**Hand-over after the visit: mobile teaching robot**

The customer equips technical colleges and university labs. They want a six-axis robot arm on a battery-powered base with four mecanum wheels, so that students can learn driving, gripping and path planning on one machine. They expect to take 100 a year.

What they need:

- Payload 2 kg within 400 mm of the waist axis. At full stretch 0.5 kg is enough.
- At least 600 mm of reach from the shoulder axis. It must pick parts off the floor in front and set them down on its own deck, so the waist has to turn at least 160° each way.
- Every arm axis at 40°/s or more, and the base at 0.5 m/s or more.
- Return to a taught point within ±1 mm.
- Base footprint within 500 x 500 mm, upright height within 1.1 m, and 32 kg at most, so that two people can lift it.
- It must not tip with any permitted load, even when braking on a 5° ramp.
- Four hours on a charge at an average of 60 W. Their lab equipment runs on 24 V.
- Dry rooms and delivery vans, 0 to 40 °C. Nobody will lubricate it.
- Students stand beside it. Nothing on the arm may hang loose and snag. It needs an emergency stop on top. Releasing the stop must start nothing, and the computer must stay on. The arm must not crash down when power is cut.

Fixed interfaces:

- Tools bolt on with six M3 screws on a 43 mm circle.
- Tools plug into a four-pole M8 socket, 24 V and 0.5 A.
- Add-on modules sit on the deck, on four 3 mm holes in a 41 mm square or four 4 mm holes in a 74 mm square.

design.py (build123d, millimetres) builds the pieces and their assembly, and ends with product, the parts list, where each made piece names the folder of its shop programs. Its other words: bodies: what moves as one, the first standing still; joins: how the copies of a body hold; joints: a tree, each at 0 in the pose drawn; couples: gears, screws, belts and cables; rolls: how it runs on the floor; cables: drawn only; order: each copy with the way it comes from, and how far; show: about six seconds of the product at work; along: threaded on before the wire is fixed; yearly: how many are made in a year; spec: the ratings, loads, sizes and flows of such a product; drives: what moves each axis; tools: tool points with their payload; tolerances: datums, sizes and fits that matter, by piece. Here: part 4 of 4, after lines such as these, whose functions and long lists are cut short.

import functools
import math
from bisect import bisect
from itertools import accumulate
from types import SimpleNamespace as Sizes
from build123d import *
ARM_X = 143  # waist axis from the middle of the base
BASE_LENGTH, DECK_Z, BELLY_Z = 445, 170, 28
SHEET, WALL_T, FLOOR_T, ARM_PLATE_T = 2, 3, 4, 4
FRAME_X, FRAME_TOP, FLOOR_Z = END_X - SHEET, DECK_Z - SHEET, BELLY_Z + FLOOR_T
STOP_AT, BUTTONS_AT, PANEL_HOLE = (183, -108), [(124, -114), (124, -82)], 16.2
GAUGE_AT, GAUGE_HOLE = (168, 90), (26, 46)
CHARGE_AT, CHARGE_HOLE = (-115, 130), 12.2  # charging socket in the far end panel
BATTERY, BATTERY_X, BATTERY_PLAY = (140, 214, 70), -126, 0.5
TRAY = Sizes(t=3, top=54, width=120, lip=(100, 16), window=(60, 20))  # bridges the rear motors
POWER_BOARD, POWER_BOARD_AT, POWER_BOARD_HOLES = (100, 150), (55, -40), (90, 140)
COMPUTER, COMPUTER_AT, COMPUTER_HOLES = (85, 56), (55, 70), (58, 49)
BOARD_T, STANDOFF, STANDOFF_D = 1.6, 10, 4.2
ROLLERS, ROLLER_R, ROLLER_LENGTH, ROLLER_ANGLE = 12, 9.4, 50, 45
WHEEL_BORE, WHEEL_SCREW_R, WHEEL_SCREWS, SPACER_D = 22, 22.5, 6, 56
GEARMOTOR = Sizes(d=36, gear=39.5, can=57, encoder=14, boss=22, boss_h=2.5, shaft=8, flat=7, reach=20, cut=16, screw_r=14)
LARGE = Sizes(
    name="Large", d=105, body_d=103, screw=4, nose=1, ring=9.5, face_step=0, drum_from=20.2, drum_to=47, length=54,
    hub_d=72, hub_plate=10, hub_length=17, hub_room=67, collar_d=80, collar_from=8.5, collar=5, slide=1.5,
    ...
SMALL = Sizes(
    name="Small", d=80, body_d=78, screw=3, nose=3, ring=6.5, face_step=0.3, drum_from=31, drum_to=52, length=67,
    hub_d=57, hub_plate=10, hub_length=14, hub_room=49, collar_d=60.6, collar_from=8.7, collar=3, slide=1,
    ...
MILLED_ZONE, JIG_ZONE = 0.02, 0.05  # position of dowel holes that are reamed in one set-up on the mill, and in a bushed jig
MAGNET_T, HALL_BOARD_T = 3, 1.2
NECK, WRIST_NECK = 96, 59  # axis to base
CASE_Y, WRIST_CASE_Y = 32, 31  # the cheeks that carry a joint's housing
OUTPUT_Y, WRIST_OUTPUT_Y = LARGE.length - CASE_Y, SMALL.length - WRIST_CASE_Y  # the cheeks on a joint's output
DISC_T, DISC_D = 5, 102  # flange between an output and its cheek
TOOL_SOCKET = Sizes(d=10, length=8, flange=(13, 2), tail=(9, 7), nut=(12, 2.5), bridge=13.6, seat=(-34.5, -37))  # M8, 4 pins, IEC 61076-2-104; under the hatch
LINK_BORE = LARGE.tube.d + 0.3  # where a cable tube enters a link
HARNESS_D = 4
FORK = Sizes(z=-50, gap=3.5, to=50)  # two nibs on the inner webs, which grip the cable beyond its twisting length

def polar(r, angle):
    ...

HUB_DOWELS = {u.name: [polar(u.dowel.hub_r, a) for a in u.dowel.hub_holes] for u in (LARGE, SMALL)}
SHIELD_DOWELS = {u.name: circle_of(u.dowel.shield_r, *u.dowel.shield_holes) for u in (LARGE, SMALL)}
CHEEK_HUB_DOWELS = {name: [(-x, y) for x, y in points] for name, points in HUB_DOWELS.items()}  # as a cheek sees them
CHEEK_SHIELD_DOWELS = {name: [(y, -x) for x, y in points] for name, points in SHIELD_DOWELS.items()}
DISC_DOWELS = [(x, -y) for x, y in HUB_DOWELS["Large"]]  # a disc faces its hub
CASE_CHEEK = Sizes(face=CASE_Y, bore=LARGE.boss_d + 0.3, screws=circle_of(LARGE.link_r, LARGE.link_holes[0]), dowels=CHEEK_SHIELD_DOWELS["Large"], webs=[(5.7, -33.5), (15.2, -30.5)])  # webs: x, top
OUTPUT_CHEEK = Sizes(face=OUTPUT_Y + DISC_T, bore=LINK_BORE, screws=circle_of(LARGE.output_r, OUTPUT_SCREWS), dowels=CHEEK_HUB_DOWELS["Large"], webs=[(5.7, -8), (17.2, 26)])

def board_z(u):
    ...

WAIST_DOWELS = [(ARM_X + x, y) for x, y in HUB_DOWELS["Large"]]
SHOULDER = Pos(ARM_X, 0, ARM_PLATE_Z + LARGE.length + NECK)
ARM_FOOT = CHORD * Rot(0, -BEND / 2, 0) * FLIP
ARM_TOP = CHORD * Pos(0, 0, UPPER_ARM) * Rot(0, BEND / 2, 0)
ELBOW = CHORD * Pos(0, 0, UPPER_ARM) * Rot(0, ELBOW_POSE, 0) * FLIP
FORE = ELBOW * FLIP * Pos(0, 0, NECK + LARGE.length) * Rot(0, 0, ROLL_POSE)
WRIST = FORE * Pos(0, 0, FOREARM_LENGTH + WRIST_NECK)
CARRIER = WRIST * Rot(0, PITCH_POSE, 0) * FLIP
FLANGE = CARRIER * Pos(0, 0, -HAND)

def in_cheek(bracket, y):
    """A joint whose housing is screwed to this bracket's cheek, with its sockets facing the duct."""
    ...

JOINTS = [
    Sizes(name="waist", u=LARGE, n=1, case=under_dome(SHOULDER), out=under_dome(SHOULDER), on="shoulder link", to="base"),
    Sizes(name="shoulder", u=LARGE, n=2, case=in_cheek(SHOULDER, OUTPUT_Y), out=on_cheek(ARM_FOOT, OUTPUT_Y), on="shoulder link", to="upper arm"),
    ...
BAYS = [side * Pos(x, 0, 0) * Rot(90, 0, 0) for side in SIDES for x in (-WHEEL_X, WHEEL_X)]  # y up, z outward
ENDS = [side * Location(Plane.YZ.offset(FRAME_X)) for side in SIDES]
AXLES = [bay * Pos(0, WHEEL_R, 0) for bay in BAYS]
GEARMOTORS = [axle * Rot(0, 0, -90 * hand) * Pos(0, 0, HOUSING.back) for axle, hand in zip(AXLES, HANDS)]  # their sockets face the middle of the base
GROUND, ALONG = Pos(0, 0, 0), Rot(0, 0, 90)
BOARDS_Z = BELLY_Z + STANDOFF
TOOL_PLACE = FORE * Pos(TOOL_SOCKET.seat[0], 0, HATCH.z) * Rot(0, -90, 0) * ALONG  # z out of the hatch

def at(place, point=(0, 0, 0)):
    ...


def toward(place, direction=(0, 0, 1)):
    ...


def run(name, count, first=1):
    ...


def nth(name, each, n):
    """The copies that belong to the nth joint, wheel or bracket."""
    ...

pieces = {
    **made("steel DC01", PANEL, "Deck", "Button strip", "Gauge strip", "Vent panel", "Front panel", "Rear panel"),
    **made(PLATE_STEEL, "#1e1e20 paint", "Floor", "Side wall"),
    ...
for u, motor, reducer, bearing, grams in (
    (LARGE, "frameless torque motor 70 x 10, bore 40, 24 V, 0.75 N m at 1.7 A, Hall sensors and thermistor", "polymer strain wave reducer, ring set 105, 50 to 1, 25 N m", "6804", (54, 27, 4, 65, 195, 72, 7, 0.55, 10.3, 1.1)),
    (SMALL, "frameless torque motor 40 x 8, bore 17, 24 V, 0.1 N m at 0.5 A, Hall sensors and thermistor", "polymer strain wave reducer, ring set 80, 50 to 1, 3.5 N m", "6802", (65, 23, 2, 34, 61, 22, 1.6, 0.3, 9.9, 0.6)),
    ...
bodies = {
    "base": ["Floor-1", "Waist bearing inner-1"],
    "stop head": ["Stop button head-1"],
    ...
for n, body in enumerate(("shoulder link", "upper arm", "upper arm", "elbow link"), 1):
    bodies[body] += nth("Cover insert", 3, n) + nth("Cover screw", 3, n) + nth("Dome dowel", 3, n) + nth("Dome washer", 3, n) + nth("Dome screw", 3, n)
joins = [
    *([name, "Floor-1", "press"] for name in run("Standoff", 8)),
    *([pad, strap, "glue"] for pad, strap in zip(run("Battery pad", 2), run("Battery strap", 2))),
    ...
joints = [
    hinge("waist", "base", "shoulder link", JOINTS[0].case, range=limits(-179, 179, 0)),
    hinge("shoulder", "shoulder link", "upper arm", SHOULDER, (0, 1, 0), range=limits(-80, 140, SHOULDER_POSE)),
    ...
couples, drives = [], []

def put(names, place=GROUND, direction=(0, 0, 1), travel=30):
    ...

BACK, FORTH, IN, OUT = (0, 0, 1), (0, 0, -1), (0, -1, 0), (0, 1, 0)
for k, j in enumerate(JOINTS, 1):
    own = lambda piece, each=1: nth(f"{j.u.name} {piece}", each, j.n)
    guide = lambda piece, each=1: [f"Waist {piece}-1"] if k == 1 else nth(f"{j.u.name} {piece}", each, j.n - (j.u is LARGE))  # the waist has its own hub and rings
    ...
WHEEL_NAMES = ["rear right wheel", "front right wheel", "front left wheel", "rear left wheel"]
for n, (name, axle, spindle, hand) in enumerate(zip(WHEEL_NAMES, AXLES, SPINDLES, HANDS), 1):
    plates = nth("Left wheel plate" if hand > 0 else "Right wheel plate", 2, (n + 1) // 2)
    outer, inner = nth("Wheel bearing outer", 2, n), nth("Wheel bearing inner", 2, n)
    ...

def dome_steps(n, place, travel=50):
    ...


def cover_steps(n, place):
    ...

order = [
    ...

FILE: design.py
    put(["Power board-1", "Computer-1"], travel=120), put(run("Standoff screw", 8)),
    *(step for n, (name, axle) in enumerate(zip(WHEEL_NAMES, AXLES), 1) for step in (
        put(f"@{name} drive", axle, BACK, 160), put(nth("Wall screw", 4, n), axle), put(f"@{name}", axle, BACK, 65), put(nth("Wheel nut", WHEEL_SCREWS, n), axle))),
    put("Battery tray-1", travel=130), put("Battery-1", travel=80), put(["@strap 1"], travel=140), put(["@strap 2"], travel=140), put(run("Strap screw", 4)),
    put("@top frame"), put(run("Cube screw", 12)[::3] + run("Post screw", 4), travel=40),
    put(["@side panel 1"], GROUND, OUT), put(["@side panel 2"], GROUND, IN), put(run("Panel screw", 4, 5), GROUND, FORTH, 15),
    *(step for n, bay in enumerate(BAYS, 1) for step in (put(f"Yellow cover-{n}", travel=80), put(nth("Yellow cover screw", 2, n), bay))),
    *(step for n, (end, upper) in enumerate(zip(ENDS, ("Front panel-1", "@rear panel")), 1) for step in (
        put(f"Vent panel-{n}", end), put(upper, end), put([*nth("End screw", 6, n), f"End screw-{12 + n}"], end))),
    put("@button strip", travel=50), put("@gauge strip"), put("Deck-1"), put(run("Deck screw", 8) + run("Panel screw", 4)),
    put("@arm base"), put(run("Arm screw", 4), travel=90), put("@shoulder bracket"), *dome_steps(1, SHOULDER, 140),
    put("@J2", SHOULDER, IN, 100), put(nth("Cheek screw", 6, 1), SHOULDER, OUT, 40), *cover_steps(1, SHOULDER),
    put("Output disc-1", ARM_FOOT, OUT), put("@upper arm", ARM_FOOT, OUT, 130), put(nth("Output screw", 6, 1), ARM_FOOT, OUT, 45), *cover_steps(2, ARM_FOOT),
    put("Output disc-2", ELBOW, OUT), put("@elbow", ELBOW, OUT, 130), put(nth("Output screw", 6, 2), ELBOW, OUT, 45), *cover_steps(4, ELBOW),
    put("Output disc-3", FORE), put("@forearm", FORE), put(nth("Output screw", 6, 3), FORE, BACK, 100),
    {"put": ["Tool socket-1"], "path": [[round(25 * v, 3) for v in toward(FORE, (1, 0, 0))], [round(70 * v, 3) for v in toward(FORE)]]}, put("Tool socket nut-1", TOOL_PLACE, BACK, 20), put("Hatch-1", FORE, (-1, 0, 0)),
    put("Wrist bracket-1", WRIST), put(run("Wrist washer", 3), WRIST, BACK, 100), put(run("Wrist screw", 3), WRIST, BACK, 100),
    put("@J5", WRIST, IN, 100), put(run("Wrist cheek screw", 8), WRIST, OUT), put("@hand", CARRIER, OUT, 110), put(run("Carrier washer", 6), CARRIER, OUT), put(run("Carrier output screw", 6), CARRIER, OUT),
    put("Carrier cover-1", CARRIER, OUT), put(run("Carrier cover screw", 3), CARRIER, OUT, 15),
]

# Supply rails and what hangs on them
#   Battery, 25.6 V 30 A, through the 15 A fuse on the power board; the charging socket feeds the pack's own fused charge lead.
#   Control, 24 V through a 2 A fuse and the latching power button: the gauge, the 5 V converter and the stop circuit. With it off, nothing draws current.
#   5 V 3 A: the computer, and by a 3.3 V regulator the wheel encoders and the power board's controller; it stays on at a stop.
#   Stop circuit: one contact of the stop button lies in the plus of a holding relay, the other in its minus. Only the start button pulls it in, so releasing the stop starts nothing.
#     It charges the switched rail through 10 ohms and feeds the coils of two power relays in series; the controller closes them if the point between them is dead, that is, if neither is welded.
#   Switched 24 V, behind both power relays; a suppressor diode takes what the motors give back:
#     four wheel motors, 1 A rated and 2 A peak, each from its own bridge, limited to 2.1 A, by a six-core lead that also carries its encoder;
#     the arm, 7.8 A rated and 12 A peak, through a 10 A fuse and one harness, plugged from board to board, J1 to J6, where a 120 ohm plug ends the CAN bus.
#   The harness is four loose cores of 0.5 mm2 (0.25 to J6) and a CAN pair in a braided sleeve; its 6.5 A contacts, two to a pole, are clicked into their plugs after it is threaded.
#   Each joint board drives its motor (1.7 A rated, 2.5 A peak; 0.5 A and 1 A at the wrist) by three leads, and takes its Hall sensors and thermistor by a six-core lead.
#   The buttons and the gauge go to the power board, and the computer talks to it by a ribbon; arm, computer, wheels, stop, buttons and gauge each have their own kind of plug.
#   There are no fans, and no holding brakes. Without supply a relay on each joint board shorts the windings, and the arm sinks at some 8 degrees a second at its heaviest.
SOCKET_R, SOCKET_MOUTH, SOCKET_DUCT, SOCKET_TUBE = 23, 18.8, 152, 208  # the bus sockets lie flat on a joint board and face its middle
MOTOR_SOCKET, HALL_SOCKET, TOOL_PLUG, SENSOR_R = (19, 11.5), (14, -11), (1, -25), 15.5
HAND_HARNESS_D, TOOL_LEAD_D, LOOP_TOP, CROSSING = 3, 2.5, 5.3, 9  # the last two: over the board


def way(body, place, *points):
    return [[body, at(place, point), toward(place, direction)] for point, direction in points]


def backward(route):
    return [[body, point, [-v for v in direction]] for body, point, direction in route[::-1]]


def board_top(j):
    return board_z(j.u) + BOARD_T


def off_socket(j, angle, d):
    """From a bus socket up to the top of its first bend."""
    rise, reach = LOOP_TOP - d / 2 - 0.9, 3.3 * d - j.u.tube.bore / 2 + d / 2 + 0.3
    slope = math.tan(2 * math.atan2(rise, SOCKET_MOUTH - reach))
    return way(j.on, j.case, ((*polar(SOCKET_MOUTH, angle), board_top(j) + LOOP_TOP - rise), (*polar(-1, angle), slope)), ((*polar(reach, angle), board_top(j) + LOOP_TOP), (*polar(-1, angle), 0))), reach


def through(j, d=HARNESS_D):
    """From a socket into the tube and along it to the output face; the twist is taken up in the tube."""
    start, reach = off_socket(j, SOCKET_TUBE, d)
    return [*start, *way(j.on, j.case, ((*polar(reach - 3.3 * d, SOCKET_TUBE), board_top(j) + LOOP_TOP - 3.3 * d), FORTH)), *way(j.to, j.out, ((0, 0, 6), FORTH))]


def across(j, heading, d=HARNESS_D):
    """From the other socket over the board's middle toward the duct."""
    return [off_socket(j, SOCKET_DUCT, d)[0][0], *way(j.on, j.case, ((0, 1, board_top(j) + CROSSING), (*polar(1, (heading + SOCKET_DUCT - 180) / 2), 0)),
                                                      ((*polar(20, heading), board_top(j) + CROSSING), (*polar(1, heading), 0)))]


def cable(d, finish, *route):
    return {"d": d, "finish": finish, "through": [point for part in route for point in part]}

def motor_lead(j, k, d, finish, pin, height):
    """From the stator through the bush and the board's notch to a socket."""
    x, y = (a + b for a, b in zip((j.u.lead_r, 0), polar(1, 30 + 90 * k)))
    heading, top, r = math.degrees(math.atan2(pin[1] - y, pin[0] - x)), board_z(j.u) + BOARD_T + height, 3.3 * d
    turn, start = [a + b for a, b in zip((x, y), polar(r, heading))], j.u.stack_from + j.u.stack + j.u.coil_end + HALL_BOARD_T
    return cable(d, finish, way(j.on, j.case, ((x, y, start), BACK), ((x, y, top - r), BACK), ((*turn, top), (*polar(1, heading), 0)), ((*pin, top), (*polar(1, heading), 0))))


def motor_leads(j):
    pins = [(MOTOR_SOCKET[0] + 1.5 * k, MOTOR_SOCKET[1] - 4) for k in (1, -1, 0)]
    phases = [motor_lead(j, k, 1.2, f"{colour} rubber", pin, 1.8) for k, (colour, pin) in enumerate(zip(("red", "yellow", "blue"), pins))]
    return [*phases, motor_lead(j, 3, 1.5, "grey rubber", (HALL_SOCKET[0], HALL_SOCKET[1] + 3.5), 2.4)]


def bus_end(j):
    """The loop of the terminating plug, between the two CAN contacts."""
    socket = j.case * Rot(0, 0, SOCKET_TUBE) * Pos(SOCKET_MOUTH, -4, board_top(j) + 1.2)
    return cable(0.8, "blue plastic", way(j.on, socket, ((0, -1, 0), (-1, -0.6, 0)), ((-5, -2.8, 0), (-1, 0, 0)), ((-7.8, 0, 0), OUT), ((-5, 2.8, 0), (1, 0, 0)), ((0, 1, 0), (1, -0.6, 0))))


def down_duct(body, bracket):
    return way(body, bracket, ((0, 46, FORK.z), (0, -0.2, -1)), ((0, 39, -68), (0, -0.6, -0.8)))


def off_hub(body, bracket):
    return way(body, bracket, ((0, 28, 0), OUT), ((0, 46.5, -19), FORTH))


def into_bend(bracket):
    return way("upper arm", bracket, ((0, 20, -82), (0, -0.9, -0.45)), ((0, 4, -NECK - 8), FORTH))


def through_wrist(x):
    return way("forearm", WRIST, ((x, 0, -67), BACK), ((x, 16, -51), OUT), ((x, 25, -51), OUT), ((x, 38, -38), BACK))


BOARD_PLUG_Z = BOARDS_Z + BOARD_T + 10
POWER_PLUGS = {  # on the power board, from its middle
    "battery": (-38, 45), "arm": (40, 13), "computer": (0, 68), "stop": (-26, -67), "buttons": (0, -67), "gauge": (26, -67),
    "wheel 1": (-43, -47), "wheel 2": (43, -47), "wheel 3": (43, -21), "wheel 4": (-43, -21),
}


def from_board(name, dx=0):
    x, y = POWER_PLUGS[name]
    return way("base", Pos(*POWER_BOARD_AT, BOARD_PLUG_Z), ((x + dx, y, 0), BACK))


def in_base(*points):
    return way("base", GROUND, *points)


def to_wheel_motor(n):
    return way("base", GEARMOTORS[n - 1], ((0, GEARMOTOR.d / 2 + 1, -GEARMOTOR.gear - GEARMOTOR.can - GEARMOTOR.encoder / 2), IN))


EAST, WEST, BATTERY_FRONT, BATTERY_LEAD_Z = (1, 0, 0), (-1, 0, 0), BATTERY_X + BATTERY[0] / 2, FLOOR_Z + TRAY.top + BATTERY[2] / 2
J1, J2, J3, J4, J5, J6 = JOINTS
cables = [
    cable(HARNESS_D, "black rubber", from_board("arm"), in_base(((ARM_X, 0, FRAME_TOP - 25), BACK)), backward(through(J1))),
    cable(HARNESS_D, "black rubber", across(J1, -30), backward(down_duct("shoulder link", SHOULDER)), backward(across(J2, 0))),
    cable(HARNESS_D, "black rubber", through(J2), off_hub("upper arm", ARM_FOOT), down_duct("upper arm", ARM_FOOT), into_bend(ARM_FOOT), backward(into_bend(ARM_TOP)),
          backward(down_duct("upper arm", ARM_TOP)), backward(across(J3, 0))),
    cable(HARNESS_D, "black rubber", through(J3), off_hub("elbow link", ELBOW), down_duct("elbow link", ELBOW), backward(across(J4, -30))),
    cable(HARNESS_D, "black rubber", through(J4), through_wrist(0), backward(across(J5, 0))),
    cable(HAND_HARNESS_D, "black rubber", through(J5, HAND_HARNESS_D), way("hand", CARRIER, ((0, 32, 0), OUT), ((0, 45, -13), FORTH), ((0, 41, -39), (0, -0.3, -1))), backward(across(J6, 0, HAND_HARNESS_D))),
    bus_end(J6),
    cable(TOOL_LEAD_D, "grey rubber", way("forearm", TOOL_PLACE, ((0, 0, -TOOL_SOCKET.flange[1] - TOOL_SOCKET.tail[1]), FORTH)), way("forearm", FORE, ((-6, -6, 50), (0.6, 0, 0.8))), through_wrist(4.5),
          way("forearm", J5.case, ((*(a + b for a, b in zip(TOOL_PLUG, polar(8.5, 50))), board_top(J5) + 15), (*polar(-1, 50), 0)), ((*TOOL_PLUG, board_top(J5) + 6.5), FORTH))),
    *(lead for j in JOINTS for lead in motor_leads(j)),
    *(cable(3.5, f"{colour} rubber", from_board("battery", dx), in_base(((BATTERY_FRONT, 5 + 2 * dx, BATTERY_LEAD_Z), WEST))) for colour, dx in (("red", 2.5), ("black", -2.5))),
    cable(4, "red rubber", way("base", ENDS[1], ((*CHARGE_AT, SHEET - 14), FORTH)),
          in_base(((BATTERY_FRONT + 10, -CHARGE_AT[0], CHARGE_AT[1]), EAST), ((BATTERY_FRONT + 28, 97, CHARGE_AT[1]), IN), ((BATTERY_FRONT, 78, BATTERY_LEAD_Z), WEST))),
    cable(4, "grey rubber", from_board("wheel 1"), in_base(((0, -68, 72), (-0.5, 0.85, 0)), ((BATTERY_FRONT + 4, -12, 60), WEST)), to_wheel_motor(1)),
    cable(4, "grey rubber", from_board("wheel 2"), in_base(((103, -66, 72), (0.2, 1, 0)), ((110, -28, 67), OUT)), to_wheel_motor(2)),
    cable(4, "grey rubber", from_board("wheel 3"), in_base(((101, -38, 78), (0.1, 1, 0)), ((106, -12, 74), (0.15, 1, -0.25))), to_wheel_motor(3)),
    cable(4, "grey rubber", from_board("wheel 4"), in_base(((2, -40, 74), (-0.4, 0.9, 0)), ((BATTERY_FRONT + 4, 8, 60), WEST)), to_wheel_motor(4)),
    cable(4, "yellow rubber", from_board("stop"), in_base(((110, -108, 100), EAST), ((160, -108, 106), EAST), ((*STOP_AT, DECK_Z - 36), BACK))),
    *(cable(3, "black rubber", from_board("buttons"), in_base(((*point, DECK_Z - 28), BACK))) for point in BUTTONS_AT),
    cable(3, "black rubber", from_board("gauge"), in_base(((110, -20, 124), (0.3, 1, 0)), ((*GAUGE_AT, DECK_Z - 16), BACK))),
    cable(1.5, "grey plastic", from_board("computer"), in_base(((COMPUTER_AT[0], COMPUTER_AT[1] - 24.5, BOARDS_Z + BOARD_T + 8.5), FORTH))),
]


def dowel_holes(seat, points, zone):
    """Holds a pattern of dowel holes to the face that a piece seats on, and to each other."""
    points = [[round(size, 3) for size in point] for point in points]
    return {"datums": [seat, *points[:2]], "features": [{"at": point, "position": zone} for point in points]}


def at_height(points, z):
    return [(x, y, z) for x, y in points]


def in_cheek(points, y):
    return [(-x, y, z) for x, z in points]


tolerances = {
    **{f"{u.name} hub": dowel_holes([u.hub_d / 2 - 1, 0, 0], at_height(HUB_DOWELS[u.name], 1), MILLED_ZONE) for u in (LARGE, SMALL)},
    **{f"{u.name} shield": dowel_holes([-u.body_d / 2 + 1, 0, u.length], at_height(SHIELD_DOWELS[u.name], u.length - 1), MILLED_ZONE) for u in (LARGE, SMALL)},
    **{name: dowel_holes([0, cheek.face, cheek.bore / 2 + 2], in_cheek(cheek.dowels, cheek.face + 1), JIG_ZONE) for name, cheek in (("Housing bracket", CASE_CHEEK), ("Output bracket", OUTPUT_CHEEK))},
    "Arm plate": dowel_holes([ARM_X + LINK_BORE, 0, ARM_PLATE_T], at_height(WAIST_DOWELS, 1), JIG_ZONE),
    "Waist hub": dowel_holes([LARGE.hub_d / 2 - 1, 0, 0], at_height(HUB_DOWELS["Large"], 1), MILLED_ZONE),
    "Forearm": dowel_holes([0, -LARGE.dowel.hub_r, DISC_T], at_height(DISC_DOWELS, DISC_T + 1), JIG_ZONE),
    "Wrist bracket": dowel_holes([0, WRIST_CASE_Y, SMALL.link_r], in_cheek(CHEEK_SHIELD_DOWELS["Small"], WRIST_CASE_Y + 1), JIG_ZONE),
    "Carrier": dowel_holes([0, WRIST_OUTPUT_Y, SMALL.dowel.hub_r], in_cheek(CHEEK_HUB_DOWELS["Small"], WRIST_OUTPUT_Y + 1), JIG_ZONE),
}

product = {
    "name": "ReBeL six-axis arm on a mecanum base",
    "yearly": 100,
    "pieces": pieces,
    "bodies": bodies,
    "joins": joins,
    "joints": joints,
    "couples": couples,
    "drives": drives,
    "tools": [{"on": "Tool flange-1", "at": at(FLANGE), "payload_kg": 2}],
    "rolls": {"along": [1, 0, 0], "wheels": [[name, *nth("Roller", ROLLERS, n)] for n, name in enumerate(WHEEL_NAMES, 1)]},
    "cables": cables,
    "tolerances": tolerances,
    "order": order,
    "show": [
        {"move": {"roll": 300}, "seconds": 1.5},
        {"move": {"shoulder": 60, "elbow": -10, "forearm roll": 110, "wrist pitch": -10}, "seconds": 1.5},
        {"move": {"flange roll": 90}, "seconds": 0.7},
        {"move": {"waist": 179, "shoulder": 10, "elbow": 10, "wrist pitch": 12}, "seconds": 2},
        {"move": {"shoulder": 25, "elbow": 35, "wrist pitch": -20, "flange roll": -90}, "seconds": 1},
        {"move": {"waist": 0, "shoulder": 0, "elbow": 0, "forearm roll": 0, "wrist pitch": 0, "flange roll": 0, "roll": 0}, "seconds": 2},
    ],
    "spec": {
        "size": [None, 435, None],
        "grams": 26000,
        "mates": [["Tool flange-1", "PCD 43"]],
        "loads": [{"on": "Tool flange-1", "newtons": 20, "way": [0, 0, -1], "at": at(FLANGE)}],
        "volts": 24,
        "watts": 60,
        "run_hours": 4,
    },
}
